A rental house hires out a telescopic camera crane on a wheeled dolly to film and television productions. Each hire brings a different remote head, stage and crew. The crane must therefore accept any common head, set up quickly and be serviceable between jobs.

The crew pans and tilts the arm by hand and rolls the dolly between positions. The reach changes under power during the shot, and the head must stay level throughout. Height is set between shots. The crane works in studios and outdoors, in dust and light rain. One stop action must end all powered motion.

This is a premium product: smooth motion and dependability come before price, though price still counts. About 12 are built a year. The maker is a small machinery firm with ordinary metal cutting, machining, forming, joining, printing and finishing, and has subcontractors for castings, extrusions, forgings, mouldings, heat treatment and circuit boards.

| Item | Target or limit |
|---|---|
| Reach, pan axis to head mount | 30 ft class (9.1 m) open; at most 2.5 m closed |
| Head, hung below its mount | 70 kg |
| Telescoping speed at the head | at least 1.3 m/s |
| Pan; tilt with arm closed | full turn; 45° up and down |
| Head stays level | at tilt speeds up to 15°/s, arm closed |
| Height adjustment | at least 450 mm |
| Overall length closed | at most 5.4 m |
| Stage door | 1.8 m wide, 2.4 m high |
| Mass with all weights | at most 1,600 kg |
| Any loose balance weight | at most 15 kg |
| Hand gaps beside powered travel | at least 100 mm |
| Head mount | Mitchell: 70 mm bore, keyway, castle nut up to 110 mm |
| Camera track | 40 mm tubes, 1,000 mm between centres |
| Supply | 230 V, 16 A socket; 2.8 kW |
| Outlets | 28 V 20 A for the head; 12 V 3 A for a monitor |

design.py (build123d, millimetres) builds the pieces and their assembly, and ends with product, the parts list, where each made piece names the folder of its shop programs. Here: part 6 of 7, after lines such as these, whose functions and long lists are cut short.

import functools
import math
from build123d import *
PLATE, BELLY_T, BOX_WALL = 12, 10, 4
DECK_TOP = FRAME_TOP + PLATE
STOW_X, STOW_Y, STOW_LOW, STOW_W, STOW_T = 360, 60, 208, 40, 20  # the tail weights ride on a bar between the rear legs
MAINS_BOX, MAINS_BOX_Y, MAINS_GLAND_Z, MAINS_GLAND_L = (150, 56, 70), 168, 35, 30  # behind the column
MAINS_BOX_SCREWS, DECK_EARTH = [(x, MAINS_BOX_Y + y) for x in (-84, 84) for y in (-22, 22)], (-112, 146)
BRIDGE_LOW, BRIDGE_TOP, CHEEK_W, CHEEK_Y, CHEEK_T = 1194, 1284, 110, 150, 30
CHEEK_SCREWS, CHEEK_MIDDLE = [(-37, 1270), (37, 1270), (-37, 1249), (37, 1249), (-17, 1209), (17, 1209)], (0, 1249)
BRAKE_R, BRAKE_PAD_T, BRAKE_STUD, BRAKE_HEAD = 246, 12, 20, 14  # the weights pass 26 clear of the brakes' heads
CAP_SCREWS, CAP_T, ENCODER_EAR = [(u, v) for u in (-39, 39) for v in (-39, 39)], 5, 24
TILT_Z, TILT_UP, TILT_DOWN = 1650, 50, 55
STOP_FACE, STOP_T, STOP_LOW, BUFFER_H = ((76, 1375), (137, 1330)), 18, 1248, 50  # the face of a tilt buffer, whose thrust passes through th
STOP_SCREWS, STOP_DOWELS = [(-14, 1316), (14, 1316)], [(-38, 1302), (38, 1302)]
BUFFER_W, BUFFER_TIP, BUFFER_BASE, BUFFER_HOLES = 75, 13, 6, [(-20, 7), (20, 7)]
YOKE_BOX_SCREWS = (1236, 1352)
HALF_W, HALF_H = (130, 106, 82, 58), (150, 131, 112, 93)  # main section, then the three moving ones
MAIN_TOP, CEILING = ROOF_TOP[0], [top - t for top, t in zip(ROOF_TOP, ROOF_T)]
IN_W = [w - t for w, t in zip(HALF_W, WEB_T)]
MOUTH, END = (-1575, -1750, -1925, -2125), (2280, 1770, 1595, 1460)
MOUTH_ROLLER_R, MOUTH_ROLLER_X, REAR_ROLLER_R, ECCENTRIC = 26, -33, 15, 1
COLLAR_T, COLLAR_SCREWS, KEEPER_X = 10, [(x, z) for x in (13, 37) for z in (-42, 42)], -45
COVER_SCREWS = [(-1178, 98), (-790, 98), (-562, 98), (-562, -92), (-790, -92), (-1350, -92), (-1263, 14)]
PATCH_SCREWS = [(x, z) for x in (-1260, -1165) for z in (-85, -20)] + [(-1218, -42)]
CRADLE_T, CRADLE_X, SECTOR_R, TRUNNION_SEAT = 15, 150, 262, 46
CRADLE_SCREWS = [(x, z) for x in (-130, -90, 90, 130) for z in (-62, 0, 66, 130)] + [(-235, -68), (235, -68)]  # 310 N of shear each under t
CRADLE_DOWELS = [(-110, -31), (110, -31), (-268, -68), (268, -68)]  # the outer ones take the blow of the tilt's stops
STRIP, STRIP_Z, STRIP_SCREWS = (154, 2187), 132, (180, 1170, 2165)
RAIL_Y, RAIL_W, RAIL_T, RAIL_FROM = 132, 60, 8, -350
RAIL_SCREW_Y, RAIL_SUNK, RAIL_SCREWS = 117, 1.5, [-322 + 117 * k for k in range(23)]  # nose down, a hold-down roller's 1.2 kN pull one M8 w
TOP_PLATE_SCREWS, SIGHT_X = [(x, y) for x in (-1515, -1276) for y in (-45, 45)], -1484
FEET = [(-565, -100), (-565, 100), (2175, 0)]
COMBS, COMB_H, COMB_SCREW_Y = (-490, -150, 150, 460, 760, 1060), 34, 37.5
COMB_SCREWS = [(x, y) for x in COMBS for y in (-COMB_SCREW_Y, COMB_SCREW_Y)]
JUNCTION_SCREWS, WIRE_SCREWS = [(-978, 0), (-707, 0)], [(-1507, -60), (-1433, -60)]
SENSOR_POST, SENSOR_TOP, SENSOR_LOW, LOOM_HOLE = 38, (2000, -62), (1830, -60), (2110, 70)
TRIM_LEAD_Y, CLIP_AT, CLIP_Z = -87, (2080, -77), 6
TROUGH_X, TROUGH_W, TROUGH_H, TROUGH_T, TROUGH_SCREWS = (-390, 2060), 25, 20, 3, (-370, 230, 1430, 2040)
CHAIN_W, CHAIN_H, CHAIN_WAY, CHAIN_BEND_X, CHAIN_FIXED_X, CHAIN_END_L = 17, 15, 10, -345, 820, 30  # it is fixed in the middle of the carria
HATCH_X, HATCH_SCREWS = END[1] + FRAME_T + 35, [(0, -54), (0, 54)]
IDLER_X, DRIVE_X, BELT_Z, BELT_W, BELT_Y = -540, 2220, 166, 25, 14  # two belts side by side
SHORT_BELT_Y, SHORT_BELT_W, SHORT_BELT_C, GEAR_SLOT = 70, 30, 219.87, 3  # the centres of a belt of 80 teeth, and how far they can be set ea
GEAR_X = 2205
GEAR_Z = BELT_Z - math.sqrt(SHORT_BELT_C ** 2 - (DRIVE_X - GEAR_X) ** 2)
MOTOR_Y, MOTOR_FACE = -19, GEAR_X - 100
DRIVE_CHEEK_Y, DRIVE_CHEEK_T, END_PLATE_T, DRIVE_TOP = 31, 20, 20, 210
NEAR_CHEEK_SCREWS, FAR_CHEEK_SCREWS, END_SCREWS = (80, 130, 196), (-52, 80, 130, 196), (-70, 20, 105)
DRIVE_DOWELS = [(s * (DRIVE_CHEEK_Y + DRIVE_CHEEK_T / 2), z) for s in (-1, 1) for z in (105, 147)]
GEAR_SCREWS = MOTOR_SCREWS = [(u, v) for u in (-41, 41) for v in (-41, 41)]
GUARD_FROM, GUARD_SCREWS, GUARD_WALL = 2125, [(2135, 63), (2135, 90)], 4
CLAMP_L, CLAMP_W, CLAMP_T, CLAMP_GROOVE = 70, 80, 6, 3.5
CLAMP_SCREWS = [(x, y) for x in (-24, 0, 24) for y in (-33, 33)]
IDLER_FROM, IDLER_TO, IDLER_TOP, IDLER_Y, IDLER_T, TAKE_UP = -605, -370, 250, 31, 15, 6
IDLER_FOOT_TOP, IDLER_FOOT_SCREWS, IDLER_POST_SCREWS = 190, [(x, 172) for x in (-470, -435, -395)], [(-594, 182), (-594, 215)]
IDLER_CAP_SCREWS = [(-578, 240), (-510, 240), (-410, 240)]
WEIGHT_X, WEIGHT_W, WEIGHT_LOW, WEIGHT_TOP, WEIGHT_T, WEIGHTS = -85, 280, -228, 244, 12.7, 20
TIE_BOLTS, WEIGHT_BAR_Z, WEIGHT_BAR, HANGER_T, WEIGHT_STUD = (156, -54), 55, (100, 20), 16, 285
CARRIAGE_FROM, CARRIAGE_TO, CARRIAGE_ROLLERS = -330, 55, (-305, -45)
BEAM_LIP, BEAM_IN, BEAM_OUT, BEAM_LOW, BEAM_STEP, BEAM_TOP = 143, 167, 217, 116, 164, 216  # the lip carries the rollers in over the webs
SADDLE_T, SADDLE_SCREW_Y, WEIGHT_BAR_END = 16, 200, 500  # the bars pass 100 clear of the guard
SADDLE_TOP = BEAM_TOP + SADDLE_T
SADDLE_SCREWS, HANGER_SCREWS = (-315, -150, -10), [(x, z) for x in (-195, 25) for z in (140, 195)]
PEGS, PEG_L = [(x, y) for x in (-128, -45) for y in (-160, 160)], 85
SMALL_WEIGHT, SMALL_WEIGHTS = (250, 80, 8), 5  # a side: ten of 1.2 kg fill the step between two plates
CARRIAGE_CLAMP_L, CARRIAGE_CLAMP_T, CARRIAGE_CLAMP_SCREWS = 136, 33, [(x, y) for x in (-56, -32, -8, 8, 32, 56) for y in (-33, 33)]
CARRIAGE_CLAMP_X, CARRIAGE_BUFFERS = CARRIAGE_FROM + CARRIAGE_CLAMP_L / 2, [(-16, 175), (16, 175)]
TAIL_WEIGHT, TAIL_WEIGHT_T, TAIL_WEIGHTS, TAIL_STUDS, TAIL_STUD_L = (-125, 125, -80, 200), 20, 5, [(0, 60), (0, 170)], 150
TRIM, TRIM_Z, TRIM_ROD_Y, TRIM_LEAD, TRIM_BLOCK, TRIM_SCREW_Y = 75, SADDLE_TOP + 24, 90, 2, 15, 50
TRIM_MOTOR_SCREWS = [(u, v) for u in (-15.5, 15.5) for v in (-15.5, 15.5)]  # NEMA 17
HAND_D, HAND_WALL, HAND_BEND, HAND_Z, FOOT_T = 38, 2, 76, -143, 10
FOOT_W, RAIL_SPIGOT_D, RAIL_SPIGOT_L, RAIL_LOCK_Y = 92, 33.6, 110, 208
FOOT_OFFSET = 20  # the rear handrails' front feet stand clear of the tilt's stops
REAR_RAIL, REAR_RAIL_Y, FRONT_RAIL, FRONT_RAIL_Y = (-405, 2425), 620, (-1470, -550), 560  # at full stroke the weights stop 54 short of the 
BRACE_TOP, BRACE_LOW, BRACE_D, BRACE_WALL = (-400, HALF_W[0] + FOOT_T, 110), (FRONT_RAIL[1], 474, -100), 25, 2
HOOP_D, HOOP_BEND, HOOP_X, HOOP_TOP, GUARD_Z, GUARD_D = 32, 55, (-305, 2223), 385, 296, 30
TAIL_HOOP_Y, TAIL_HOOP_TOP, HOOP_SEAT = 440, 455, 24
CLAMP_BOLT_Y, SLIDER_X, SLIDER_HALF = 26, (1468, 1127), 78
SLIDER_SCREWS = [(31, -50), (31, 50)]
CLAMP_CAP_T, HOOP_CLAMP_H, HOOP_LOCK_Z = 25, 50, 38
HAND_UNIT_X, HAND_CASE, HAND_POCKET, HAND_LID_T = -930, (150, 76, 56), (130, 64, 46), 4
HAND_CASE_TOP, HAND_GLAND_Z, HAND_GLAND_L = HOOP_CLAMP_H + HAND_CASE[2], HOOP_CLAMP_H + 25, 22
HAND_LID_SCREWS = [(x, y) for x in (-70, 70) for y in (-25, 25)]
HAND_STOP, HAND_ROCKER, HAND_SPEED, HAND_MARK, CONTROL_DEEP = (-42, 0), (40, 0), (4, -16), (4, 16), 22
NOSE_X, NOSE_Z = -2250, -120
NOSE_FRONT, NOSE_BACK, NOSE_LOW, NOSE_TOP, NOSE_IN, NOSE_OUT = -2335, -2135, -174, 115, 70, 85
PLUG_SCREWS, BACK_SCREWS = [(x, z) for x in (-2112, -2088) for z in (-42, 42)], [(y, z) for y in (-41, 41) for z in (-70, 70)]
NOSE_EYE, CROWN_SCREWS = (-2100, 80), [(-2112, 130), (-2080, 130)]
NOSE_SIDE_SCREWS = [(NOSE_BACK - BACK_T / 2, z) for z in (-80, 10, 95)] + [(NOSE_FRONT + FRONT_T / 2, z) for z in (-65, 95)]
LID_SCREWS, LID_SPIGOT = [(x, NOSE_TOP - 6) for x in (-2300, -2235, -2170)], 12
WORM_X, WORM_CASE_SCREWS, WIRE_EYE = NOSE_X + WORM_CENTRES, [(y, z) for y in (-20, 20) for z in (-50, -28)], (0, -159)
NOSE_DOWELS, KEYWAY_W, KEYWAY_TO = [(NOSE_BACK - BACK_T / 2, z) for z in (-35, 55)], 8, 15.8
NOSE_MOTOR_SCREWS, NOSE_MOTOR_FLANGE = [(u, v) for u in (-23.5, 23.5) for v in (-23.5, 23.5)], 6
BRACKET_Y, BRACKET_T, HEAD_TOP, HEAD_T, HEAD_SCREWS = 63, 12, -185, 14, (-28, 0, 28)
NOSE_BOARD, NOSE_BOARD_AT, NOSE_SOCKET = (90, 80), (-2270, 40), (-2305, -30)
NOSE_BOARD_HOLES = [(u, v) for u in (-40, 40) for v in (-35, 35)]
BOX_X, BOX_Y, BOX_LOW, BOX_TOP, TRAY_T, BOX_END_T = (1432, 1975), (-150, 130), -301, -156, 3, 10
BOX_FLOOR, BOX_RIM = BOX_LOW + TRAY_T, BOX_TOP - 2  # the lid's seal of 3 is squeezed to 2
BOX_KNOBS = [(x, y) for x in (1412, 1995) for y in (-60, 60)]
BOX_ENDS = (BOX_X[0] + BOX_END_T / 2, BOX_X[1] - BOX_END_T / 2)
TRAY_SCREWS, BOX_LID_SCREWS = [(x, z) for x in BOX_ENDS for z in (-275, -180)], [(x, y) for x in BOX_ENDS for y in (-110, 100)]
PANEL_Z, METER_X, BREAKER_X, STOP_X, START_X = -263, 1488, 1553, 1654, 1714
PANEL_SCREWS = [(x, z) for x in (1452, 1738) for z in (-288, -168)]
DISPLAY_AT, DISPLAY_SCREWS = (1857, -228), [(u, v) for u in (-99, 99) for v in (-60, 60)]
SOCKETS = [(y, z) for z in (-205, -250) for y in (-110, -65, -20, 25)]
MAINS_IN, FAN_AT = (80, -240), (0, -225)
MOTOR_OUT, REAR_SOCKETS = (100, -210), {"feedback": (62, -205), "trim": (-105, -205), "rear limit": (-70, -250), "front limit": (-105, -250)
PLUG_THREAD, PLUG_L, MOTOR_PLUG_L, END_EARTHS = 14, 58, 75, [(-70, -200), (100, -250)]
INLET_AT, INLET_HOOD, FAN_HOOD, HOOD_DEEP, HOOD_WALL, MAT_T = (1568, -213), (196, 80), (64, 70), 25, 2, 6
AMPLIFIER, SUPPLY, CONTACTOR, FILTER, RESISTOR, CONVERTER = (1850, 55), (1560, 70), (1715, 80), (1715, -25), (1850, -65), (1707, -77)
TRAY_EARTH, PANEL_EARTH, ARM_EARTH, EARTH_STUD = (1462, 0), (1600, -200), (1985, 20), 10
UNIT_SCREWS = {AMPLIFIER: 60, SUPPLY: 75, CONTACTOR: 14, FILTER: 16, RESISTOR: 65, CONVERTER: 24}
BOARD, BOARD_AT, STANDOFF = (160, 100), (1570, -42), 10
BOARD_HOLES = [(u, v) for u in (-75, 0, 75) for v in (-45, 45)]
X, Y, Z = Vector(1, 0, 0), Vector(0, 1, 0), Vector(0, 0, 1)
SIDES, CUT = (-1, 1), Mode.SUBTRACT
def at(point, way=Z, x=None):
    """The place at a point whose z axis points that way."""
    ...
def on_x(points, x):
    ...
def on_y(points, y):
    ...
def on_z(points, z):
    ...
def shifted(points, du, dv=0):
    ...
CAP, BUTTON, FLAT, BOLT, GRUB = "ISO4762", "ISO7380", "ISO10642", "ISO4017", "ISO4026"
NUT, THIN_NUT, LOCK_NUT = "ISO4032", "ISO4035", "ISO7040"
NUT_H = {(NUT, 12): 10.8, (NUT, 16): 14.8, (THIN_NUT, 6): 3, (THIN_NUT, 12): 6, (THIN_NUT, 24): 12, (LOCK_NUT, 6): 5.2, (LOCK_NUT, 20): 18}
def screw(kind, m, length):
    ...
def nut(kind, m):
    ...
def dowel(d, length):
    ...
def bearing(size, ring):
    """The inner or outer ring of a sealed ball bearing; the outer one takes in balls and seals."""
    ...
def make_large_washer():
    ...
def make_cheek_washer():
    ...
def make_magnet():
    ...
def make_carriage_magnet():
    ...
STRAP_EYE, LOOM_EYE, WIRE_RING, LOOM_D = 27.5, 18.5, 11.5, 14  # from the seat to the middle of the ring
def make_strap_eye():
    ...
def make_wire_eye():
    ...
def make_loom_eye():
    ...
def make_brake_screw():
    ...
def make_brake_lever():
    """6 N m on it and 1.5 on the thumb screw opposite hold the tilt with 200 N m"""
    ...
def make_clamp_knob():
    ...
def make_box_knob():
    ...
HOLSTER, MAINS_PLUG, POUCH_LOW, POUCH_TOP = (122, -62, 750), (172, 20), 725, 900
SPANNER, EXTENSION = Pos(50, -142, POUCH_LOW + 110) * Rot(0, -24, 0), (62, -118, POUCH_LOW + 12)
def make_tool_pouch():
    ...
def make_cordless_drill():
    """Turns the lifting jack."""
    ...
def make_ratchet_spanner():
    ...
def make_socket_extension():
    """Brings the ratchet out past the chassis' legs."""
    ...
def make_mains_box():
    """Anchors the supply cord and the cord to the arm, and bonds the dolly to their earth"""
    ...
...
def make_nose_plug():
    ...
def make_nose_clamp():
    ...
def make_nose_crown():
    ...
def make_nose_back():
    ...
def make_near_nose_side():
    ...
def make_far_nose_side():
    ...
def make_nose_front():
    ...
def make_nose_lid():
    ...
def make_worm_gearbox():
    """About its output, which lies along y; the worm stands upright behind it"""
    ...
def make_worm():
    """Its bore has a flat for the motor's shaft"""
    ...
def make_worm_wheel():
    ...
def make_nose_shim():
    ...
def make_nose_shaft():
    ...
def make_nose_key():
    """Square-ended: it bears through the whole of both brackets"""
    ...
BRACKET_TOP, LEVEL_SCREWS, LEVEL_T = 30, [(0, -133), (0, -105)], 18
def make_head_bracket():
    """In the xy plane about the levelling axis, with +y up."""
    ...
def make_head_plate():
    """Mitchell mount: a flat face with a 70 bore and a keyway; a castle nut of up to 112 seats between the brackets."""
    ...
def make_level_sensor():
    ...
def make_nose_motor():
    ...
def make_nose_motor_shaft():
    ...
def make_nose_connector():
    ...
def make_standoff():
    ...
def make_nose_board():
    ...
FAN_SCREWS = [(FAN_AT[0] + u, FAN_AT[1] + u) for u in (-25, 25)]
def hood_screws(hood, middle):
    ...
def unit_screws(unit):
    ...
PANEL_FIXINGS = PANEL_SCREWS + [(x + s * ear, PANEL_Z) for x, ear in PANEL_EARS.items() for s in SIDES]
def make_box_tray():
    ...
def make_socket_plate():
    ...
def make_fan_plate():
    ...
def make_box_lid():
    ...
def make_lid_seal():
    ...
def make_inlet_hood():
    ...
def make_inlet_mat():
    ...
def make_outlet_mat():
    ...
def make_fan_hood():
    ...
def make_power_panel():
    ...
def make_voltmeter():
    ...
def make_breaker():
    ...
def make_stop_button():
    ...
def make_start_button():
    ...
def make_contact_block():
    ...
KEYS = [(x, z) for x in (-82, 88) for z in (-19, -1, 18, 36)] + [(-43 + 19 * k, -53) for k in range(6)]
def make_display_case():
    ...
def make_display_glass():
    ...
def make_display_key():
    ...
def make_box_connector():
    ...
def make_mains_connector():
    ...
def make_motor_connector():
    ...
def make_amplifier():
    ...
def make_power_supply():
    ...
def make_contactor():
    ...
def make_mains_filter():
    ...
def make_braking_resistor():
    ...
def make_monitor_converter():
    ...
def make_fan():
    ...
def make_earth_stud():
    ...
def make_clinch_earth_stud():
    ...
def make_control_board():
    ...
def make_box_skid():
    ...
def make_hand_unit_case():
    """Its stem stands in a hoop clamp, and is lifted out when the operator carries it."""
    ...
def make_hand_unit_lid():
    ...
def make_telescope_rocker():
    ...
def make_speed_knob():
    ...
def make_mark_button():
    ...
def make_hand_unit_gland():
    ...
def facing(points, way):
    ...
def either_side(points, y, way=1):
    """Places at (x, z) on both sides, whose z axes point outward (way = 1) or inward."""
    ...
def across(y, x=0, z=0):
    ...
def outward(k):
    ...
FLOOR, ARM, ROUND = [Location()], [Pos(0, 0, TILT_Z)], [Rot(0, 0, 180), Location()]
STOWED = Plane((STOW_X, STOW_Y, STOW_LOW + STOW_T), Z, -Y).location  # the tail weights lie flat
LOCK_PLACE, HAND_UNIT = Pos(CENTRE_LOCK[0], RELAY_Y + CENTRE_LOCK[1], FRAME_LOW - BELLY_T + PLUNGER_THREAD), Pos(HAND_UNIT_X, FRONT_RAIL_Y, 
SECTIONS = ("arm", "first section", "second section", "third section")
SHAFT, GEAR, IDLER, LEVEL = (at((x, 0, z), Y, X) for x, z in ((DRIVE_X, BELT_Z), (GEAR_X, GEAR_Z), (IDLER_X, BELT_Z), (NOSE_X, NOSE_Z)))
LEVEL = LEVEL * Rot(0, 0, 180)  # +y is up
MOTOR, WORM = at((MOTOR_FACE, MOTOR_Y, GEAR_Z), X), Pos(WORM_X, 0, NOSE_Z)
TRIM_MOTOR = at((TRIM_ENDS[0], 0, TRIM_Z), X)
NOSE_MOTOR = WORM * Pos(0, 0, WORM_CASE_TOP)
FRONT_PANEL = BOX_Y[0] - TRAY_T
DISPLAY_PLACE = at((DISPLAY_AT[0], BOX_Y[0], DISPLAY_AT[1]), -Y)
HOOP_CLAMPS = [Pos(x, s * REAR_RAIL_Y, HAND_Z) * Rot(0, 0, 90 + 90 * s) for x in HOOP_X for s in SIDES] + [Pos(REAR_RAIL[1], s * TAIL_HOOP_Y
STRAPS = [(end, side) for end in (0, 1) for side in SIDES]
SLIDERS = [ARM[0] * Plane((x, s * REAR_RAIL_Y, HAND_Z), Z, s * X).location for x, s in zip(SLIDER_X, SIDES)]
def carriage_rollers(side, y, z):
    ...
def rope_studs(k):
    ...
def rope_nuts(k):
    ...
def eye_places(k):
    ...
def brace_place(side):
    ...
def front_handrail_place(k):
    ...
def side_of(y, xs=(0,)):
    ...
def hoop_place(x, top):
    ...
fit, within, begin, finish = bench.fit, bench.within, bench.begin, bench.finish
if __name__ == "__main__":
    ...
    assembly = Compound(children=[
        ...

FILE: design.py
        *fit("drive shaft", screw(BUTTON, 8, 16), [SHAFT * Pos(0, 0, PULLEY_END + 3), SHAFT * at((0, 0, -BEARING_OUT - 3), -Z)]),  # Button screw M8x16
        *fit("arm", make_gearbox, Pos(GEAR_X, MOTOR_Y, GEAR_Z), -Y, 70),  # Gearbox
        *fit("gearbox output", make_gearbox_output, GEAR, unit=True),  # Gearbox output
        *fit("rotor", make_gearbox_input, MOTOR, unit=True),  # Gearbox input
        *fit("arm", screw(BUTTON, 8, 35), facing(on_y(shifted(GEAR_SCREWS, GEAR_X, GEAR_Z), DRIVE_CHEEK_Y + DRIVE_CHEEK_T), Y)),  # Button screw M8x35
        *fit("arm", make_servo_motor, MOTOR, -X, 55),  # Servo motor
        *fit("rotor", make_servo_rotor, MOTOR, unit=True, to={"Gearbox input": "press"}),  # Servo rotor
        *fit("arm", screw(CAP, 6, 20), [MOTOR * at((u, v, -10), -Z) for u, v in MOTOR_SCREWS]),  # Cap screw M6x20
        *fit("gearbox output", make_motor_pulley, GEAR * Pos(0, 0, SHORT_BELT_Y)),  # Motor pulley
        *fit("gearbox output", make_large_washer, GEAR * Pos(0, 0, PULLEY_END)),  # Large washer
        *fit("gearbox output", screw(BUTTON, 8, 16), GEAR * Pos(0, 0, PULLEY_END + 3)),  # Button screw M8x16
        *fit("arm", make_short_belt, Plane((GEAR_X, SHORT_BELT_Y, GEAR_Z), (DRIVE_X - GEAR_X, 0, BELT_Z - GEAR_Z), Y).location, in_place="wound"),  # Short belt
        *begin("end plate"),  # Group
        *fit("arm", make_end_plate),  # End plate
        *fit("arm", make_tension_stud, rope_studs(0)),  # Tension stud
        *fit("arm", nut(THIN_NUT, 6), rope_nuts(0), travel=55),  # Thin nut M6
        *finish(X, 90),  # Group
        *fit("arm", dowel(5, 30), facing(on_x(DRIVE_DOWELS, END[0] - 30), X), to={"End plate": "press"}),  # Dowel 5x30
        *fit("arm", screw(BUTTON, 8, 35), facing([(END[0], s * (DRIVE_CHEEK_Y + DRIVE_CHEEK_T / 2), z) for s, heights in zip(SIDES, (NEAR_CHEEK_SCREWS, FAR_CHEEK_SCREWS)) for z in heights], X)),  # Button screw M8x35
        *finish(X, 390),  # Group
        *fit("arm", screw(BUTTON, 8, 20), either_side([(END[0] - END_PLATE_T / 2, z) for z in END_SCREWS], HALF_W[0])),  # Button screw M8x20
        # idler and main belt
        *begin("idler"),  # Group
        *fit("idler", make_idler_pulley, IDLER),  # Idler pulley
        *fit("arm", make_idler_axle, IDLER),  # Idler axle
        *fit("idler", bearing(6004, "outer"), either_side([(IDLER_X, BELT_Z)], 4), travel=45, to={"Idler pulley": "press"}),  # Bearing 6004 outer ring
        *fit("arm", bearing(6004, "inner"), either_side([(IDLER_X, BELT_Z)], 4), unit=True),  # Bearing 6004 inner ring
        *fit("idler", bearing(6004, "outer"), either_side([(IDLER_X, BELT_Z)], 16), travel=35, to={"Idler pulley": "press"}),  # Bearing 6004 outer ring
        *fit("arm", bearing(6004, "inner"), either_side([(IDLER_X, BELT_Z)], 16), unit=True),  # Bearing 6004 inner ring
        *fit("arm", make_idler_spacer, either_side([(IDLER_X, BELT_Z)], IDLER_Y - 3), travel=20),  # Idler spacer
        *finish(Z, 110),  # Group
        *fit("arm", make_idler_plate, across(IDLER_Y + IDLER_T / 2), outward),  # Idler plate
        *fit("arm", screw(BUTTON, 8, 30), either_side(IDLER_FOOT_SCREWS + IDLER_POST_SCREWS, IDLER_Y + IDLER_T)),  # Button screw M8x30
        *fit("arm", make_main_belt, [IDLER * Pos(0, 0, s * BELT_Y) for s in SIDES], in_place="threaded"),  # Main belt
        *fit("arm", make_idler_cap),  # Idler cap
        *fit("arm", screw(BUTTON, 8, 30), either_side(IDLER_CAP_SCREWS, IDLER_Y + IDLER_T)),  # Button screw M8x30
        *fit("arm", screw(CAP, 8, 75), facing([(IDLER_FROM, s * (IDLER_Y + IDLER_T / 2), BELT_Z) for s in SIDES], -X)),  # Cap screw M8x75
        *fit(SECTIONS[1], make_belt_clamp, Pos(HATCH_X, 0, BELT_LOW_LAND), Z, 30),  # Belt clamp
        *fit(SECTIONS[1], screw(FLAT, 5, 16), facing(on_z(shifted(CLAMP_SCREWS, HATCH_X), BELT_LOW_LAND + CLAMP_T), Z)),  # Countersunk screw M5x16
        *fit("arm", make_hatch, Pos(HATCH_X, 0, MAIN_TOP)),  # Hatch
        *fit("arm", screw(BUTTON, 4, 8), facing(on_z(shifted(HATCH_SCREWS, HATCH_X), MAIN_TOP + 3), Z)),  # Button screw M4x8
        *fit("arm", make_sensor_post, Pos(*SENSOR_TOP, MAIN_TOP)),  # Sensor post
        *fit("arm", make_limit_sensor, Pos(*SENSOR_TOP, MAIN_TOP + SENSOR_POST)),  # Limit sensor
        *fit("arm", screw(CAP, 4, 55), Pos(*SENSOR_TOP, MAIN_TOP + SENSOR_POST + 7)),  # Cap screw M4x55
        *fit("arm", make_chain_trough, Pos(0, TRIM_LEAD_Y, MAIN_TOP)),  # Chain trough
        *fit("arm", screw(FLAT, 4, 12), facing([(x, TRIM_LEAD_Y, MAIN_TOP + TROUGH_T) for x in TROUGH_SCREWS], Z), travel=30),  # Countersunk screw M4x12
        *fit("arm", make_cable_clip, Pos(*CLIP_AT, MAIN_TOP)),  # Cable clip
        *fit("arm", screw(BUTTON, 4, 8), Pos(*CLIP_AT, MAIN_TOP + 2)),  # Button screw M4x8
        *fit("arm", make_belt_guard),  # Belt guard
        *fit("arm", screw(BUTTON, 4, 10), facing(on_z(GUARD_SCREWS, MAIN_TOP + GUARD_WALL), Z)),  # Button screw M4x10
        # cradle, rails and fittings
        *begin("cradle", ARM * 2),  # Group
        *fit("arm", make_cradle_plate, side_of(HALF_W[0] + CRADLE_T / 2)),  # Cradle plate
        *fit("arm", make_trunnion, lambda k: at((0, 0, 0), outward(k)), lambda k: -outward(k), to={"Cradle plate": "press", "Bearing 6208 inner ring": "press"}),  # Trunnion
        *finish(outward, 20),  # Group
        *fit("arm", dowel(8, 20), either_side(CRADLE_DOWELS, IN_W[0]), to={"Cradle plate": "press"}),  # Dowel 8x20
        *fit("arm", screw(BUTTON, 5, 20), either_side(CRADLE_SCREWS, HALF_W[0] + CRADLE_T)),  # Button screw M5x20
        *fit("arm", make_magnet, at((0, 0.5 - CHEEK_Y - CHEEK_T, 0), -Y), to={"Trunnion": "glue"}),  # Magnet
        *fit("arm", make_carriage_rail, [Pos((END[0] + RAIL_FROM) / 2, 0) * side for side in ROUND]),  # Carriage rail
        *fit("arm", screw(FLAT, 8, 16), facing([(x, s * RAIL_SCREW_Y, RAIL_TOP - RAIL_SUNK) for x in RAIL_SCREWS for s in SIDES], Z)),  # Countersunk screw M8x16
        *fit("arm", make_parking_foot, facing(on_z(FEET, -HALF_H[0]), -Z)),  # Parking foot
        *fit("arm", make_strap_eye, [at(strap_eyes(*strap)[1] + Z * (STRAP_EYE - TILT_Z), -Z, Z.cross(strap_way(*strap))) for strap in STRAPS]),  # Strap eye
        *fit("arm", make_mark_strip, across(HALF_W[0] + 1.5), outward),  # Mark strip
        *fit("arm", screw(BUTTON, 4, 8), either_side([(x, STRIP_Z) for x in STRIP_SCREWS], HALF_W[0] + 3)),  # Button screw M4x8
        *fit("arm", make_window_cover, across(HALF_W[0] + 1.5), outward),  # Window cover
        *fit("arm", screw(BUTTON, 4, 8), either_side(COVER_SCREWS, HALF_W[0] + 3)),  # Button screw M4x8
        *fit("arm", make_window_patch, across(HALF_W[0] + 4.5), outward),  # Window patch
        *fit("arm", screw(BUTTON, 4, 10), either_side(PATCH_SCREWS, HALF_W[0] + 6)),  # Button screw M4x10
        *fit("arm", make_data_plate, way=-Y, to={"Main web": "glue"}),  # Data plate
        *fit("arm", make_type_plate, way=-Y, to={"Main web": "glue"}),  # Type plate
        *fit("arm", make_top_plate, Pos(0, 0, MAIN_TOP)),  # Top plate
        *fit("arm", screw(BUTTON, 6, 16), facing(on_z(TOP_PLATE_SCREWS, MAIN_TOP + 8), Z)),  # Button screw M6x16
        *fit("arm", make_sight_pin, Pos(SIGHT_X, 0, MAIN_TOP + 70)),  # Sight pin
        *fit("arm", nut(THIN_NUT, 6), Pos(SIGHT_X, 0, MAIN_TOP + 8), travel=70),  # Thin nut M6
        *fit("arm", make_cable_comb, [Pos(x, 0, -HALF_H[0]) for x in COMBS], -Z),  # Cable comb
        *fit("arm", screw(BUTTON, 5, 40), facing(on_z(COMB_SCREWS, -HALF_H[0] - COMB_H), -Z)),  # Button screw M5x40
        *fit("arm", make_junction_box, Pos(0, 0, -HALF_H[0]), -Z),  # Junction box
        *fit("arm", screw(BUTTON, 6, 12), facing(on_z(JUNCTION_SCREWS, -HALF_H[0] - 4), -Z)),  # Button screw M6x12
        *finish(-Y, 60),  # Group
        # the near cheek closes the yoke
        *begin("near cheek", ROUND[:1]),  # Group
        *fit("yoke", make_yoke_cheek),  # Yoke cheek
        *fit("yoke", make_tilt_stop, way=-Y),  # Tilt stop
        *fit("yoke", dowel(8, 20), facing(on_y(STOP_DOWELS, CHEEK_Y + 10), -Y), to={"Tilt stop": "press"}),  # Dowel 8x20
        *fit("yoke", screw(FLAT, 10, 35), facing(on_y(STOP_SCREWS, STOP_IN), -Y)),  # Countersunk screw M10x35
        *fit("yoke", make_tilt_buffer, BUFFER_SEATS),  # Tilt buffer
        *fit("yoke", screw(BUTTON, 5, 16), [place * Pos(0, 0, BUFFER_BASE) for place in BUFFER_SCREW_SEATS], travel=BUFFER_H + 15),  # Button screw M5x16
        *fit("yoke", bearing(6208, "outer"), at((0, CHEEK_Y, TILT_Z), Y), -Y, to={"Yoke cheek": "press"}),  # Bearing 6208 outer ring
        *fit("arm", bearing(6208, "inner"), at((0, CHEEK_Y, TILT_Z), Y), unit=True, to={"Trunnion": "press"}),  # Bearing 6208 inner ring
        *fit("yoke", make_brake_pad, at((0, HALF_W[0] + CRADLE_T, TILT_Z - BRAKE_R), Y), -Y),  # Brake pad
        *finish(Y, 50),  # Group
        *fit("yoke", screw(CAP, 10, 50), facing(on_y(CHEEK_SCREWS, -CHEEK_Y - CHEEK_T), -Y)),  # Cap screw M10x50
        *fit("yoke", make_cheek_washer, either_side([CHEEK_MIDDLE], CHEEK_Y + CHEEK_T)),  # Cheek washer
        *fit("yoke", screw(CAP, 10, 50), either_side([CHEEK_MIDDLE], CHEEK_Y + CHEEK_T + 2.5)),  # Cap screw M10x50
        *fit("yoke", make_brake_screw, at((0, -HALF_W[0] - CRADLE_T - BRAKE_PAD_T - BRAKE_STUD, TILT_Z - BRAKE_R), -Y)),  # Brake screw
        *fit("yoke", make_brake_lever, at((0, HALF_W[0] + CRADLE_T + BRAKE_PAD_T + BRAKE_STUD, TILT_Z - BRAKE_R), Y, -Z)),  # Brake lever
        *fit("yoke", make_encoder_cap, either_side([(0, TILT_Z)], CHEEK_Y + CHEEK_T)),  # Encoder cap
        *fit("yoke", screw(BUTTON, 5, 12), either_side(shifted(CAP_SCREWS, 0, TILT_Z), CHEEK_Y + CHEEK_T + CAP_T)),  # Button screw M5x12
        *fit("yoke", make_encoder, at((0, -CHEEK_Y - CHEEK_T - CAP_T, TILT_Z), -Y)),  # Encoder
        *fit("yoke", screw(CAP, 3, 8), facing([(0, -CHEEK_Y - CHEEK_T - CAP_T - 3, TILT_Z + s * ENCODER_EAR) for s in SIDES], -Y)),  # Cap screw M3x8
        *fit("yoke", make_yoke_box, way=X),  # Yoke box
        *fit("yoke", screw(BUTTON, 4, 12), facing([(CHEEK_W / 2 + 4, -CHEEK_Y - 12, z) for z in YOKE_BOX_SCREWS], X)),  # Button screw M4x12
        *within(ARM),  # Frame
        # carriage
        *begin("carriage clamp"),  # Group
        *fit("carriage", make_carriage_clamp, Pos(CARRIAGE_CLAMP_X, 0, BELT_TOP_LAND)),  # Carriage clamp
        *fit("carriage", make_carriage_buffer, [at((CARRIAGE_CLAMP_X + s * CARRIAGE_CLAMP_L / 2, y, z), s * X) for s in SIDES for y, z in CARRIAGE_BUFFERS]),  # Carriage buffer
        *finish(path=[[0, 72, 0], [0, 0, 100]]),  # Group
        *fit("carriage", make_carriage_clamp_block, Pos(CARRIAGE_CLAMP_X, 0)),  # Carriage clamp block
        *begin("near carriage beam"),  # Group
        *fit("carriage", make_near_carriage_beam),  # Near carriage beam
        *fit("carriage", make_carriage_roller_stud, carriage_rollers(-1, BEAM_LIP, CARRIAGE_ROLLER_Z)),  # Carriage roller stud
        *fit("carriage roller {n}", make_carriage_roller, carriage_rollers(-1, BEAM_LIP, CARRIAGE_ROLLER_Z), unit=True),  # Carriage roller
        *fit("carriage", make_hold_down_stud, carriage_rollers(-1, BEAM_IN, HOLD_DOWN_Z)),  # Hold down stud
        *fit("hold-down roller {n}", make_hold_down_roller, carriage_rollers(-1, BEAM_IN, HOLD_DOWN_Z), unit=True),  # Hold down roller
        *finish(-Y, 60),  # Group
        *begin("far carriage beam"),  # Group
        *fit("carriage", make_far_carriage_beam),  # Far carriage beam
        *fit("carriage", make_carriage_roller_stud, carriage_rollers(1, BEAM_LIP, CARRIAGE_ROLLER_Z)),  # Carriage roller stud
        *fit("carriage roller {n}", make_carriage_roller, carriage_rollers(1, BEAM_LIP, CARRIAGE_ROLLER_Z), unit=True),  # Carriage roller
        *fit("carriage", make_hold_down_stud, carriage_rollers(1, BEAM_IN, HOLD_DOWN_Z)),  # Hold down stud
        *fit("hold-down roller {n}", make_hold_down_roller, carriage_rollers(1, BEAM_IN, HOLD_DOWN_Z), unit=True),  # Hold down roller
        *finish(Y, 60),  # Group
        *fit("carriage", screw(GRUB, 8, 16), [Pos(x, s * ROLLER_SET_Y, CARRIAGE_ROLLER_Z + 26) for x in CARRIAGE_ROLLERS for s in SIDES]),  # Set screw M8x16
        *fit("carriage", screw(GRUB, 6, 10), facing([(x - ECCENTRIC, s * HOLD_DOWN_SET_Y, HOLD_DOWN_Z - 16) for x in CARRIAGE_ROLLERS for s in SIDES], -Z)),  # Set screw M6x10
        *begin("saddle"),  # Group
        *fit("carriage", make_saddle),  # Saddle
        *fit("carriage", make_carriage_magnet, Pos(CARRIAGE_FROM, SENSOR_TOP[1], BEAM_TOP), -Z, to={"Saddle": "glue"}),  # Carriage magnet
        *finish(Z, 30),  # Group
        *fit("carriage", screw(FLAT, 10, 35), facing([(x, s * SADDLE_SCREW_Y, SADDLE_TOP) for x in SADDLE_SCREWS for s in SIDES], Z)),  # Countersunk screw M10x35
        *fit("carriage", screw(FLAT, 5, 50), facing(on_z(shifted(CARRIAGE_CLAMP_SCREWS, CARRIAGE_CLAMP_X), SADDLE_TOP), Z)),  # Countersunk screw M5x50
        *fit("arm", make_energy_chain, Pos(0, TRIM_LEAD_Y), -X),  # Energy chain
        *fit("carriage", make_chain_bracket, Pos(0, TRIM_LEAD_Y), unit=True),  # Chain bracket
        *fit("arm", screw(FLAT, 4, 12), Pos(CHAIN_FIXED_X + CHAIN_END_L / 2, TRIM_LEAD_Y, CHAIN_LOW - CHAIN_WAY / 2), travel=30),  # Countersunk screw M4x12
        *fit("carriage", screw(FLAT, 4, 12), Pos(CARRIAGE_FROM + CHAIN_END_L / 2, TRIM_LEAD_Y, CHAIN_HIGH - CHAIN_WAY / 2), travel=30),  # Countersunk screw M4x12
        *fit("carriage", make_small_weight_peg, facing(on_z(PEGS, BEAM_TOP + 1 + PEG_L), Z), travel=25),  # Small weight peg
        *fit("carriage", make_small_weight, [place for k in range(SMALL_WEIGHTS) for place in across(PEGS[1][1], 0, SADDLE_TOP + k * SMALL_WEIGHT[2])], Z, PEG_L, singly=True),  # Small weight
        *fit("carriage", nut(NUT, 12), facing(on_z(PEGS, SADDLE_TOP + SMALL_WEIGHTS * SMALL_WEIGHT[2]), Z), travel=40),  # Nut M12
        *begin("trim"),  # Group
        *fit("carriage", make_trim_motor_block, Pos(TRIM_ENDS[0], 0)),  # Trim motor block
        *fit("carriage", make_trim_motor, TRIM_MOTOR, -X, 290),  # Trim motor
        *fit("trim screw", make_trim_screw, TRIM_MOTOR, unit=True),  # Trim screw
        *fit("trim weight", make_trim_nut, at((WEIGHT_X - 50, 0, TRIM_Z), X), unit=True),  # Trim nut
        *fit("carriage", screw(FLAT, 3, 20), [TRIM_MOTOR * Pos(u, v, TRIM_BLOCK) for u, v in TRIM_MOTOR_SCREWS]),  # Countersunk screw M3x20
        *fit("carriage", make_trim_rod, across(TRIM_ROD_Y, TRIM_ENDS[0] + TRIM_BLOCK - 7.8, TRIM_Z), X, 20),  # Trim rod
        *fit("trim weight", make_trim_weight, Pos(WEIGHT_X, 0), X, 200),  # Trim weight
        *fit("trim weight", screw(GRUB, 5, 10), Pos(WEIGHT_X - 40, 0, TRIM_Z + 17.98)),  # Set screw M5x10
        *fit("carriage", make_trim_end_block, Pos(TRIM_ENDS[1], 0), X),  # Trim end block
        *finish(Z, 80),  # Group
        *fit("carriage", screw(BUTTON, 6, 55), facing([(x + TRIM_BLOCK / 2, s * TRIM_SCREW_Y, TRIM_Z + 21) for x in TRIM_ENDS for s in SIDES], Z)),  # Button screw M6x55
        *within([ARM[0] * Pos(WEIGHT_X, 0) * side * Pos(0, BEAM_OUT) for side in ROUND]),  # Frame
        *begin("hanger"),  # Group
        *fit("carriage", make_hanger),  # Hanger
        *fit("carriage", make_weight_bar, way=Y, travel=25, to={"Hanger": "weld"}),  # Weight bar
        *finish(Y, 30),  # Group
        *fit("carriage", screw(FLAT, 10, 35), facing(on_y(shifted(HANGER_SCREWS, -WEIGHT_X), HANGER_T), Y)),  # Countersunk screw M10x35
        *fit("carriage", make_weight_stud, facing([(0, WEIGHT_STUD + 1, z) for z in TIE_BOLTS], Y), travel=30),  # Weight stud
        *fit("carriage", make_weight, [Pos(0, HANGER_T + k * WEIGHT_T) for k in range(WEIGHTS)], Y, 360, singly=True),  # Weight
        *fit("carriage", nut(NUT, 16), facing([(0, HANGER_T + WEIGHTS * WEIGHT_T, z) for z in TIE_BOLTS], Y), travel=40),  # Nut M16
        *within(ARM),  # Frame
        # levelling nose
        *fit(SECTIONS[3], make_nose_plug, way=-X),  # Nose plug
        *fit(SECTIONS[3], make_nose_clamp, across(HALF_W[3] + COLLAR_T / 2), outward),  # Nose clamp
        *fit(SECTIONS[3], make_nose_crown),  # Nose crown
        *fit(SECTIONS[3], screw(BUTTON, 8, 35), either_side(PLUG_SCREWS, HALF_W[3] + COLLAR_T)),  # Button screw M8x35
        *fit(SECTIONS[3], screw(BUTTON, 8, 25), either_side(CROWN_SCREWS, HALF_W[3] + COLLAR_T)),  # Button screw M8x25
        *fit(SECTIONS[3], make_loom_eye, eye_places(6)),  # Loom eye
        *fit(SECTIONS[3], make_nose_back, way=-X),  # Nose back
        *fit(SECTIONS[3], screw(CAP, 10, 30), facing(on_x(BACK_SCREWS, NOSE_WALL), -X)),  # Cap screw M10x30
        *begin("nose"),  # Group

        *fit(SECTIONS[3], make_worm_gearbox, Pos(NOSE_X, 0, NOSE_Z)),  # Worm gearbox
        *fit("worm", make_worm, WORM, unit=True),  # Worm
        *fit("head", make_worm_wheel, LEVEL, unit=True),  # Worm wheel
        *fit(SECTIONS[3], make_nose_motor, NOSE_MOTOR, travel=45),  # Nose motor
        *fit("worm", make_nose_motor_shaft, NOSE_MOTOR, unit=True),  # Nose motor shaft
        *fit(SECTIONS[3], screw(CAP, 4, 16), [NOSE_MOTOR * Pos(u, v, NOSE_MOTOR_FLANGE) for u, v in NOSE_MOTOR_SCREWS]),  # Cap screw M4x16
        *begin("nose shaft"),  # Group
        *fit("head", make_nose_shaft, LEVEL),  # Nose shaft
        *fit("head", make_nose_key, LEVEL * at((0, KEY_FLOOR, 0), Y, Z)),  # Nose key
        *finish(Y, 150),  # Group
        *fit("head", make_head_bracket, LEVEL * Pos(0, 0, -BRACKET_Y), -Y, 35),  # Head bracket
        *begin("far head bracket", [ARM[0] * LEVEL * Pos(0, 0, BRACKET_Y)]),  # Group
        *fit("head", make_head_bracket),  # Head bracket
        *fit("head", make_level_sensor, Pos(0, 0, -BRACKET_T / 2), -Z),  # Level sensor
        *fit("head", screw(BUTTON, 4, 25), facing(on_z(LEVEL_SCREWS, -BRACKET_T / 2 - LEVEL_T), -Z)),  # Button screw M4x25
        *finish(Z, 35),  # Group
        *fit("head", screw(GRUB, 6, 10), [LEVEL * at((0, KEY_FLOOR + 17, s * BRACKET_Y), Y) for s in SIDES]),  # Set screw M6x10
        *fit("head", make_nose_shim, either_side([(NOSE_X, NOSE_Z)], NOSE_IN - 1), travel=20),  # Nose shim
        *fit("head", make_head_plate, Pos(NOSE_X, 0, NOSE_Z), -Z),  # Head plate
        *fit("head", screw(FLAT, 6, 25), facing([(NOSE_X + x, s * BRACKET_Y, NOSE_Z + HEAD_TOP - HEAD_T) for x in HEAD_SCREWS for s in SIDES], -Z)),  # Countersunk screw M6x25
        *begin("far nose side"),  # Group
        *fit(SECTIONS[3], make_far_nose_side),  # Far nose side
        *fit(SECTIONS[3], bearing(6005, "outer"), at((NOSE_X, NOSE_IN, NOSE_Z), Y), -Y, to={"Far nose side": "press"}),  # Bearing 6005 outer ring
        *fit("head", bearing(6005, "inner"), at((NOSE_X, NOSE_IN, NOSE_Z), Y), unit=True, to={"Nose shaft": "press"}),  # Bearing 6005 inner ring
        *fit(SECTIONS[3], make_standoff, facing(on_y(shifted(NOSE_BOARD_HOLES, *NOSE_BOARD_AT), NOSE_IN), -Y)),  # Standoff
        *fit(SECTIONS[3], make_nose_board, at((NOSE_BOARD_AT[0], NOSE_IN - STANDOFF, NOSE_BOARD_AT[1]), -Y)),  # Nose board
        *fit(SECTIONS[3], screw(BUTTON, 3, 6), facing(on_y(shifted(NOSE_BOARD_HOLES, *NOSE_BOARD_AT), NOSE_IN - STANDOFF - 1.6), -Y)),  # Button screw M3x6
        *finish(Y, 35),  # Group
        *begin("near nose side"),  # Group
        *fit(SECTIONS[3], make_near_nose_side),  # Near nose side
        *fit(SECTIONS[3], bearing(6005, "outer"), at((NOSE_X, -NOSE_IN, NOSE_Z), -Y), Y, to={"Near nose side": "press"}),  # Bearing 6005 outer ring
        *fit("head", bearing(6005, "inner"), at((NOSE_X, -NOSE_IN, NOSE_Z), -Y), unit=True, to={"Nose shaft": "press"}),  # Bearing 6005 inner ring
        *fit(SECTIONS[3], make_nose_connector, at((NOSE_SOCKET[0], -NOSE_OUT, NOSE_SOCKET[1]), -Y)),  # Nose connector
        *finish(-Y, 35),  # Group
        *fit(SECTIONS[3], make_nose_front, way=-X),  # Nose front
        *fit(SECTIONS[3], screw(BUTTON, 4, 25), either_side(NOSE_SIDE_SCREWS[3:], NOSE_OUT)),  # Button screw M4x25
        *finish(-X, 130),  # Group
        *fit(SECTIONS[3], dowel(4, 28), either_side(NOSE_DOWELS, NOSE_OUT - 28), to={"Nose back": "press"}),  # Dowel 4x28
        *fit(SECTIONS[3], screw(FLAT, 8, 25), facing(on_x(shifted(WORM_CASE_SCREWS, 0, NOSE_Z), NOSE_BACK), X)),  # Countersunk screw M8x25
        *fit(SECTIONS[3], make_wire_eye, at((NOSE_BACK, *WIRE_EYE), X)),  # Wire eye
        *fit(SECTIONS[3], screw(BUTTON, 6, 30), either_side(NOSE_SIDE_SCREWS[:3], NOSE_OUT)),  # Button screw M6x30
        *fit(SECTIONS[3], make_nose_lid),  # Nose lid
        *fit(SECTIONS[3], screw(BUTTON, 4, 25), either_side(LID_SCREWS, NOSE_OUT)),  # Button screw M4x25
        # control box
        *begin("control box"),  # Group
        *fit("arm", make_box_tray),  # Box tray
        *fit("arm", make_amplifier, Pos(*AMPLIFIER, BOX_FLOOR), travel=150),  # Amplifier
        *fit("arm", make_power_supply, Pos(*SUPPLY, BOX_FLOOR), travel=150),  # Power supply
        *fit("arm", make_contactor, Pos(*CONTACTOR, BOX_FLOOR), travel=150),  # Contactor
        *fit("arm", make_mains_filter, Pos(*FILTER, BOX_FLOOR), travel=150),  # Mains filter
        *fit("arm", make_braking_resistor, Pos(*RESISTOR, BOX_FLOOR), travel=150),  # Braking resistor
        *fit("arm", make_monitor_converter, Pos(*CONVERTER, BOX_FLOOR), travel=150),  # Monitor converter
        *fit("arm", screw(BUTTON, 4, 8), facing([(*p, BOX_LOW) for unit in UNIT_SCREWS for p in unit_screws(unit)], -Z)),  # Button screw M4x8
        *fit("arm", make_standoff, facing(on_z(shifted(BOARD_HOLES, *BOARD_AT), BOX_FLOOR), Z)),  # Standoff
        *fit("arm", make_clinch_earth_stud, Pos(*TRAY_EARTH, BOX_FLOOR), to={"Box tray": "press"}),  # Clinch earth stud
        *fit("arm", make_control_board, Pos(*BOARD_AT, BOX_FLOOR + STANDOFF), travel=140),  # Control board
        *fit("arm", screw(BUTTON, 3, 6), facing(on_z(shifted(BOARD_HOLES, *BOARD_AT), BOX_FLOOR + STANDOFF + 1.6), Z)),  # Button screw M3x6
        *begin("power panel"),  # Group
        *fit("arm", make_power_panel),  # Power panel
        *fit("arm", make_clinch_earth_stud, facing(on_y([PANEL_EARTH], BOX_Y[0]), Y), to={"Power panel": "press"}),  # Clinch earth stud
        *finish(-Y, 30),  # Group
        *fit("arm", screw(BUTTON, 3, 6), facing(on_y(PANEL_SCREWS, FRONT_PANEL), -Y)),  # Button screw M3x6
        *fit("arm", make_voltmeter, at((METER_X, FRONT_PANEL, PANEL_Z), -Y)),  # Voltmeter
        *fit("arm", make_breaker, at((BREAKER_X, FRONT_PANEL, PANEL_Z), -Y)),  # Breaker
        *fit("arm", screw(BUTTON, 3, 10), facing(on_y(PANEL_FIXINGS[len(PANEL_SCREWS):], FRONT_PANEL - 3), -Y)),  # Button screw M3x10
        *fit("arm", make_stop_button, at((STOP_X, FRONT_PANEL, PANEL_Z), -Y)),  # Stop button
        *fit("arm", make_start_button, at((START_X, FRONT_PANEL, PANEL_Z), -Y)),  # Start button
        *fit("arm", make_contact_block, facing([(x, BOX_Y[0] + TRAY_T, PANEL_Z) for x in (STOP_X, START_X)], -Y), Y, 13),  # Contact block
        *fit("arm", make_display_case, DISPLAY_PLACE),  # Display case
        *fit("arm", make_display_glass, DISPLAY_PLACE, unit=True, to={"Display case": "glue"}),  # Display glass
        *fit("arm", make_display_key, [DISPLAY_PLACE * Pos(*key) for key in KEYS], unit=True, to={"Display case": "glue"}),  # Display key
        *fit("arm", screw(BUTTON, 3, 10), [DISPLAY_PLACE * Pos(u, v, 6) for u, v in DISPLAY_SCREWS]),  # Button screw M3x10
        *fit("arm", make_socket_plate, Pos(BOX_ENDS[0], 0), -X),  # Socket plate
        *begin("fan"),  # Group
        *fit("arm", make_fan_plate, Pos(BOX_ENDS[1], 0)),  # Fan plate
        *fit("arm", make_fan, at((BOX_X[1] - BOX_END_T, *FAN_AT), -X)),  # Fan
        *fit("arm", screw(BUTTON, 4, 35), facing(on_x(FAN_SCREWS, BOX_X[1] - BOX_END_T - 25), -X)),  # Button screw M4x35
        *fit("arm", make_earth_stud, [at((BOX_X[1] - BOX_END_T, *END_EARTHS[0]), -X), at((BOX_X[1], *END_EARTHS[1]), X)]),  # Earth stud
        *fit("arm", make_fan_hood, at((BOX_X[1], *FAN_AT), X)),  # Fan hood
        *fit("arm", make_outlet_mat, at((BOX_X[1], *FAN_AT), X), unit=True),  # Outlet mat
        *fit("arm", screw(BUTTON, 4, 10), facing(on_x(hood_screws(FAN_HOOD, FAN_AT), BOX_X[1] + HOOD_WALL), X)),  # Button screw M4x10
        *finish(X, 50),  # Group
        *fit("arm", screw(BUTTON, 4, 10), facing(on_y(TRAY_SCREWS, BOX_Y[0]), -Y) + facing(on_y(TRAY_SCREWS, BOX_Y[1]), Y)),  # Button screw M4x10
        *fit("arm", make_box_skid, [Pos(x, y, BOX_LOW) for x in (1484, 1885) for y in (-130, 112)] + [Pos(1710, -130, BOX_LOW)], -Z, to={"Box tray": "glue"}),  # Box skid
        *fit("arm", make_inlet_hood, at((INLET_AT[0], BOX_Y[1], INLET_AT[1]), Y, -X)),  # Inlet hood
        *fit("arm", make_inlet_mat, at((INLET_AT[0], BOX_Y[1], INLET_AT[1]), Y, -X), unit=True),  # Inlet mat
        *fit("arm", screw(BUTTON, 4, 8), facing(on_y(hood_screws(INLET_HOOD, INLET_AT), BOX_Y[1] + HOOD_WALL), Y)),  # Button screw M4x8
        *fit("arm", make_box_connector, facing(on_x(SOCKETS, BOX_X[0]), -X) + facing(on_x(REAR_SOCKETS.values(), BOX_X[1]), X)),  # Box connector
        *fit("arm", make_mains_connector, at((BOX_X[0], *MAINS_IN), -X)),  # Mains connector
        *fit("arm", make_motor_connector, at((BOX_X[1], *MOTOR_OUT), X)),  # Motor connector
        *begin("box lid"),  # Group
        *fit("arm", make_box_lid),  # Box lid
        *fit("arm", make_lid_seal, way=-Z, to={"Box lid": "glue"}),  # Lid seal
        *finish(Z, 20),  # Group
        *fit("arm", screw(FLAT, 5, 16), facing(on_z(BOX_LID_SCREWS, -HALF_H[0]), Z)),  # Countersunk screw M5x16
        *finish(-Z, 60),  # Group
        *fit("arm", make_box_knob, facing(on_z(BOX_KNOBS, BOX_TOP), -Z), travel=14),  # Box knob
        # handrails, which slide onto spigots, and the guard
        *begin("rail saddle", [ARM[0] * Pos(x, 0) for x in SADDLES]),  # Group
        *fit("arm", make_rail_saddle, Pos(0, 0, -HALF_H[0])),  # Rail saddle
        *fit("arm", make_rail_foot, lambda k: [] if k else Pos(0, FOOT_T / 2 - LEG_END), -Y, to={"Rail saddle": "weld"}),  # Rail foot
        *fit("arm", make_rail_foot, lambda k: [] if k else Pos(0, LEG_END - FOOT_T / 2), Y, to={"Rail saddle": "weld"}),  # Rail foot
        *fit("arm", make_offset_rail_foot, lambda k: Pos(0, FOOT_T / 2 - LEG_END) if k else [], -Y, to={"Rail saddle": "weld"}),  # Offset rail foot
        *fit("arm", make_offset_rail_foot, lambda k: Pos(0, LEG_END - FOOT_T / 2) if k else [], Y, to={"Rail saddle": "weld"}),  # Offset rail foot
        *fit("arm", make_rail_spigot, lambda k: [at((k * FOOT_OFFSET, 0, HAND_Z), s * Y, (X, Z)[k]) for s in SIDES], to={"Rail foot": "weld", "Offset rail foot": "weld"}),  # Rail spigot
        *fit("arm", make_wire_guard, lambda k: [] if k else [Pos(0, 0, -HALF_H[0] - PLATE)], -Z, to={"Rail saddle": "weld"}),  # Wire guard
        *finish(-Z, 70),  # Group
        *fit("arm", make_wire_encoder, Pos(0, 0, -HALF_H[0] - PLATE), -Z),  # Wire encoder
        *fit("arm", screw(BUTTON, 6, 12), facing(on_z(WIRE_SCREWS, -HALF_H[0] - PLATE - 4), -Z)),  # Button screw M6x12
        *begin("tail bar"),  # Group
        *fit("arm", make_tail_bar, at((REAR_RAIL[1], 0, HAND_Z), Y, Z)),  # Tail bar
        *fit("arm", make_tail_foot, across(LEG_END - FOOT_T / 2), outward, 130, to={"Tail bar": "weld"}),  # Tail foot
        *finish(-Z, 70),  # Group
        *begin("front handrail", ARM * 2),  # Group
        *fit("arm", make_front_handrail, front_handrail_place),  # Front handrail
        *fit("arm", make_rail_foot, side_of(LEG_END - FOOT_T / 2, FRONT_RAIL[1:]), lambda k: -outward(k), to={"Front handrail": "weld"}),  # Rail foot
        *fit("arm", make_brace_lug, side_of(BRACE_LOW[1] + FOOT_T / 2), Z, to={"Front handrail": "weld"}),  # Brace lug
        *fit("arm", make_brace, lambda k: brace_place(SIDES[k]), Z, 40, to={"Brace lug": "weld"}),  # Brace
        *fit("arm", make_brace_foot, side_of(LEG_END - FOOT_T / 2), lambda k: -outward(k), to={"Brace": "weld"}),  # Brace foot
        *finish(outward, RAIL_SPIGOT_L + 20),  # Group
        *fit("arm", make_rear_handrail, [Pos(sum(REAR_RAIL) / 2, 0) * side * Pos(0, REAR_RAIL_Y, HAND_Z) for side in ROUND], outward, RAIL_SPIGOT_L + 20),  # Rear handrail
        *fit("arm", make_box_knob, facing([(x, s * RAIL_LOCK_Y, HAND_Z - HAND_D / 2) for x in REAR_RAIL for s in SIDES], -Z)),  # Box knob
        *fit("arm", screw(BUTTON, 6, 12), facing([(FRONT_RAIL[0] - HAND_D / 2, s * RAIL_LOCK_Y, HAND_Z) for s in SIDES], -X)),  # Button screw M6x12
        *fit("arm", screw(BUTTON, 5, 16), either_side(RAIL_FOOT_SCREWS, LEG_END), singly=True),  # Button screw M5x16
        *within(SLIDERS),  # Frame
        *fit("arm", make_sliding_weight, way=-Y),  # Sliding weight
        *fit("arm", make_slider_keeper, way=Y),  # Slider keeper
        *fit("arm", screw(GRUB, 8, 60), facing(on_x(SLIDER_SCREWS, 33), X)),  # Set screw M8x60
        *fit("arm", make_clamp_knob, at((-HAND_D / 2 - 36, 0, 0), -X)),  # Clamp knob
        *within(ARM),  # Frame
        *fit("arm", make_hoop_clamp, HOOP_CLAMPS, to={"Rear handrail": "clamp"}),  # Hoop clamp
        *fit("arm", make_hoop_clamp_cap, HOOP_CLAMPS, -Z, to={"Rear handrail": "clamp"}),  # Hoop clamp cap
        *fit("arm", screw(CAP, 6, 40), [clamp * at((0, s * CLAMP_BOLT_Y, -CLAMP_CAP_T), -Z) for clamp in HOOP_CLAMPS for s in SIDES]),  # Cap screw M6x40
        *fit("arm", make_guard_hoop, [hoop_place(x, HOOP_TOP) for x in HOOP_X], Z, 40),  # Guard hoop
        *fit("arm", make_tail_hoop, hoop_place(REAR_RAIL[1], TAIL_HOOP_TOP), Z, 40),  # Tail hoop
        *fit("arm", screw(GRUB, 8, 16), [clamp * at((0, HOOP_D / 2 + 16, HOOP_LOCK_Z), Y) for clamp in HOOP_CLAMPS]),  # Set screw M8x16
        *begin("guard rail", [ARM[0] * at((HOOP_X[0] + HOOP_D / 2 + 4, s * REAR_RAIL_Y, GUARD_Z), X) for s in SIDES]),  # Group
        *fit("arm", make_guard_rail),  # Guard rail
        *fit("arm", make_guard_plug, [Rot(180, 0, 0), Pos(0, 0, GUARD_LENGTH)], to={"Guard rail": "weld"}),  # Guard plug
        *finish(lambda k: SIDES[k] * X, 50),  # Group
        *fit("arm", screw(BUTTON, 8, 55), facing([(HOOP_X[0] - HOOP_D / 2, s * REAR_RAIL_Y, GUARD_Z) for s in SIDES], -X) + facing([(HOOP_X[1] + HOOP_D / 2, s * REAR_RAIL_Y, GUARD_Z) for s in SIDES], X)),  # Button screw M8x55
        # hand unit
        *within([ARM[0] * HAND_UNIT]),  # Frame
        *fit("arm", make_hoop_clamp, to={"Front handrail": "clamp"}),  # Hoop clamp
        *fit("arm", make_hoop_clamp_cap, way=-Z, to={"Front handrail": "clamp"}),  # Hoop clamp cap
        *fit("arm", screw(CAP, 6, 40), facing([(0, s * CLAMP_BOLT_Y, -CLAMP_CAP_T) for s in SIDES], -Z)),  # Cap screw M6x40
        *begin("hand unit"),  # Group
        *fit("arm", make_hand_unit_case),  # Hand unit case
        *fit("arm", make_hand_unit_gland, at((HAND_CASE[0] / 2, 0, HAND_GLAND_Z), X)),  # Hand unit gland
        *begin("hand unit lid", [ARM[0] * HAND_UNIT * Pos(0, 0, HAND_CASE_TOP + HAND_LID_T)]),  # Group
        *fit("arm", make_hand_unit_lid),  # Hand unit lid
        *fit("arm", make_stop_button, Pos(*HAND_STOP)),  # Stop button
        *fit("arm", make_contact_block, Pos(*HAND_STOP, -HAND_LID_T), -Z, 13),  # Contact block
        *fit("arm", make_telescope_rocker, Pos(*HAND_ROCKER)),  # Telescope rocker
        *fit("arm", make_speed_knob, Pos(*HAND_SPEED)),  # Speed knob
        *fit("arm", make_mark_button, Pos(*HAND_MARK)),  # Mark button
        *finish(Z, 55),  # Group
        *fit("arm", screw(BUTTON, 4, 12), facing(on_z(HAND_LID_SCREWS, HAND_CASE_TOP + HAND_LID_T), Z)),  # Button screw M4x12
        *finish(Z, 40),  # Group
        *fit("arm", make_clamp_knob, at((0, HOOP_D / 2 + 36, HOOP_LOCK_Z), Y)),  # Clamp knob
        # the tail weights, which a heavy head asks for, ride on the dolly
        *within([STOWED]),  # Frame
        *fit("dolly", make_tail_weight_stud, facing(on_x(TAIL_STUDS, TAIL_STUD_L + 1 - STOW_T), X), travel=30),  # Tail weight stud
        *fit("dolly", make_tail_weight, [Pos(k * TAIL_WEIGHT_T, 0) for k in range(TAIL_WEIGHTS)], X, 300, singly=True),  # Tail weight
        *fit("dolly", nut(NUT, 16), facing(on_x(TAIL_STUDS, TAIL_WEIGHTS * TAIL_WEIGHT_T), X), travel=40),  # Nut M16
        *fit("dolly", nut(NUT, 16), facing(on_x(TAIL_STUDS, TAIL_WEIGHTS * TAIL_WEIGHT_T + NUT_H[NUT, 16]), X), travel=25),  # Nut M16
        *within(FLOOR),  # Frame
        # the grip's tools, the mains plug and the straps
        *fit("dolly", make_tool_pouch, to={"Outer column": "tie"}, in_place="tied"),  # Tool pouch
        *fit("dolly", make_cordless_drill, Pos(*HOLSTER), travel=130, to={"Tool pouch": "rests"}),  # Cordless drill
        *fit("dolly", make_ratchet_spanner, SPANNER, travel=120, to={"Tool pouch": "rests"}),  # Ratchet spanner
        *fit("dolly", make_socket_extension, Pos(*EXTENSION), travel=185, to={"Tool pouch": "rests"}),  # Socket extension
        *fit("dolly", make_earth_stud, Pos(*DECK_EARTH, DECK_TOP)),  # Earth stud
        *fit("dolly", make_mains_box, Pos(0, MAINS_BOX_Y, DECK_TOP)),  # Mains box
        *fit("dolly", screw(BUTTON, 5, 12), facing(on_z(MAINS_BOX_SCREWS, DECK_TOP + 3), Z), travel=MAINS_BOX[2] + 30),  # Button screw M5x12
        *fit("dolly", make_mains_plug, Pos(*MAINS_PLUG, DECK_TOP) * Rot(0, 0, 180), to={"Deck": "rests"}),  # Mains plug
        *fit("strap 1", make_near_front_strap, strap_line(0, -1)[1].location, strap_way(0, -1), STRAP_OFF),  # Near front strap
        *fit("strap 1", make_strap_hook, strap_line(0, -1)[0], unit=True, to={"Near front strap": "linked"}),  # Strap hook
        *fit("strap 1", make_ratchet, strap_line(0, -1)[1].location * Pos(RATCHETS[0, -1], 0), unit=True, to={"Near front strap": "linked"}),  # Ratchet
        *fit("strap 2", make_far_front_strap, strap_line(0, 1)[1].location, strap_way(0, 1), STRAP_OFF),  # Far front strap
        *fit("strap 2", make_strap_hook, strap_line(0, 1)[0], unit=True, to={"Far front strap": "linked"}),  # Strap hook
        *fit("strap 2", make_ratchet, strap_line(0, 1)[1].location * Pos(RATCHETS[0, 1], 0), unit=True, to={"Far front strap": "linked"}),  # Ratchet
        *fit("strap 3", make_near_rear_strap, strap_line(1, -1)[1].location, strap_way(1, -1), STRAP_OFF),  # Near rear strap
        *fit("strap 3", make_strap_hook, strap_line(1, -1)[0], unit=True, to={"Near rear strap": "linked"}),  # Strap hook
        *fit("strap 3", make_ratchet, strap_line(1, -1)[1].location * Pos(RATCHETS[1, -1], 0), unit=True, to={"Near rear strap": "linked"}),  # Ratchet
        *fit("strap 4", make_far_rear_strap, strap_line(1, 1)[1].location, strap_way(1, 1), STRAP_OFF),  # Far rear strap
        *fit("strap 4", make_strap_hook, strap_line(1, 1)[0], unit=True, to={"Far rear strap": "linked"}),  # Strap hook
        *fit("strap 4", make_ratchet, strap_line(1, 1)[1].location * Pos(RATCHETS[1, 1], 0), unit=True, to={"Far rear strap": "linked"}),  # Ratchet
    ])

    def hinge(name, on, point, axis, moves=None, **more):
        return {"name": name, "type": "hinge", "on": on, "moves": moves or name, "at": list(point), "axis": list(axis), **more}

    def slide(name, on, moves, point, axis, reach, **more):
        return {"name": name, "type": "slide", "on": on, "moves": moves, "at": list(point), "axis": list(axis), "range": list(reach), **more}

    def strap_joint(name, end, side):
        low, high = strap_eyes(end, side)
        about = Vector(high.X - low.X, high.Y - low.Y).normalized() * (-side * SIDES[end])
        return {**slide(name, "dolly", name, (low.X, low.Y, 50), strap_way(end, side), ()), "type": "turn-slide", "about": list(about),
                "range": {"slide": [0, STRAP_OFF], "turn": [0, 90]}, "after": {f"{name}.slide": STRAP_OFF}, "loose": True}

    def up(x, y, z):
        """A point of the arm, from the floor."""
        return x, y, z + TILT_Z

    def cable(d, *runs, finish="black rubber"):
        """Runs of (body, points); the cable passes each point along the line between its neighbours."""
        spots = [(body, Vector(p[:3]), p[3:]) for body, *points in runs for p in points]
        near = lambda k: spots[min(max(k, 0), len(spots) - 1)][1]
        way = lambda k: ((near(k + 1) - near(k)).normalized() if k + 1 < len(spots) else Vector()) + ((near(k) - near(k - 1)).normalized() if k else Vector())
        return {"d": d, "finish": finish, "through": [[body, list(p), list(Vector(given or way(k)).normalized())] for k, (body, p, given) in enumerate(spots)]}

    def on_arm(body, *points):
        return body, *[(*up(*p[:3]), *p[3:]) for p in points]
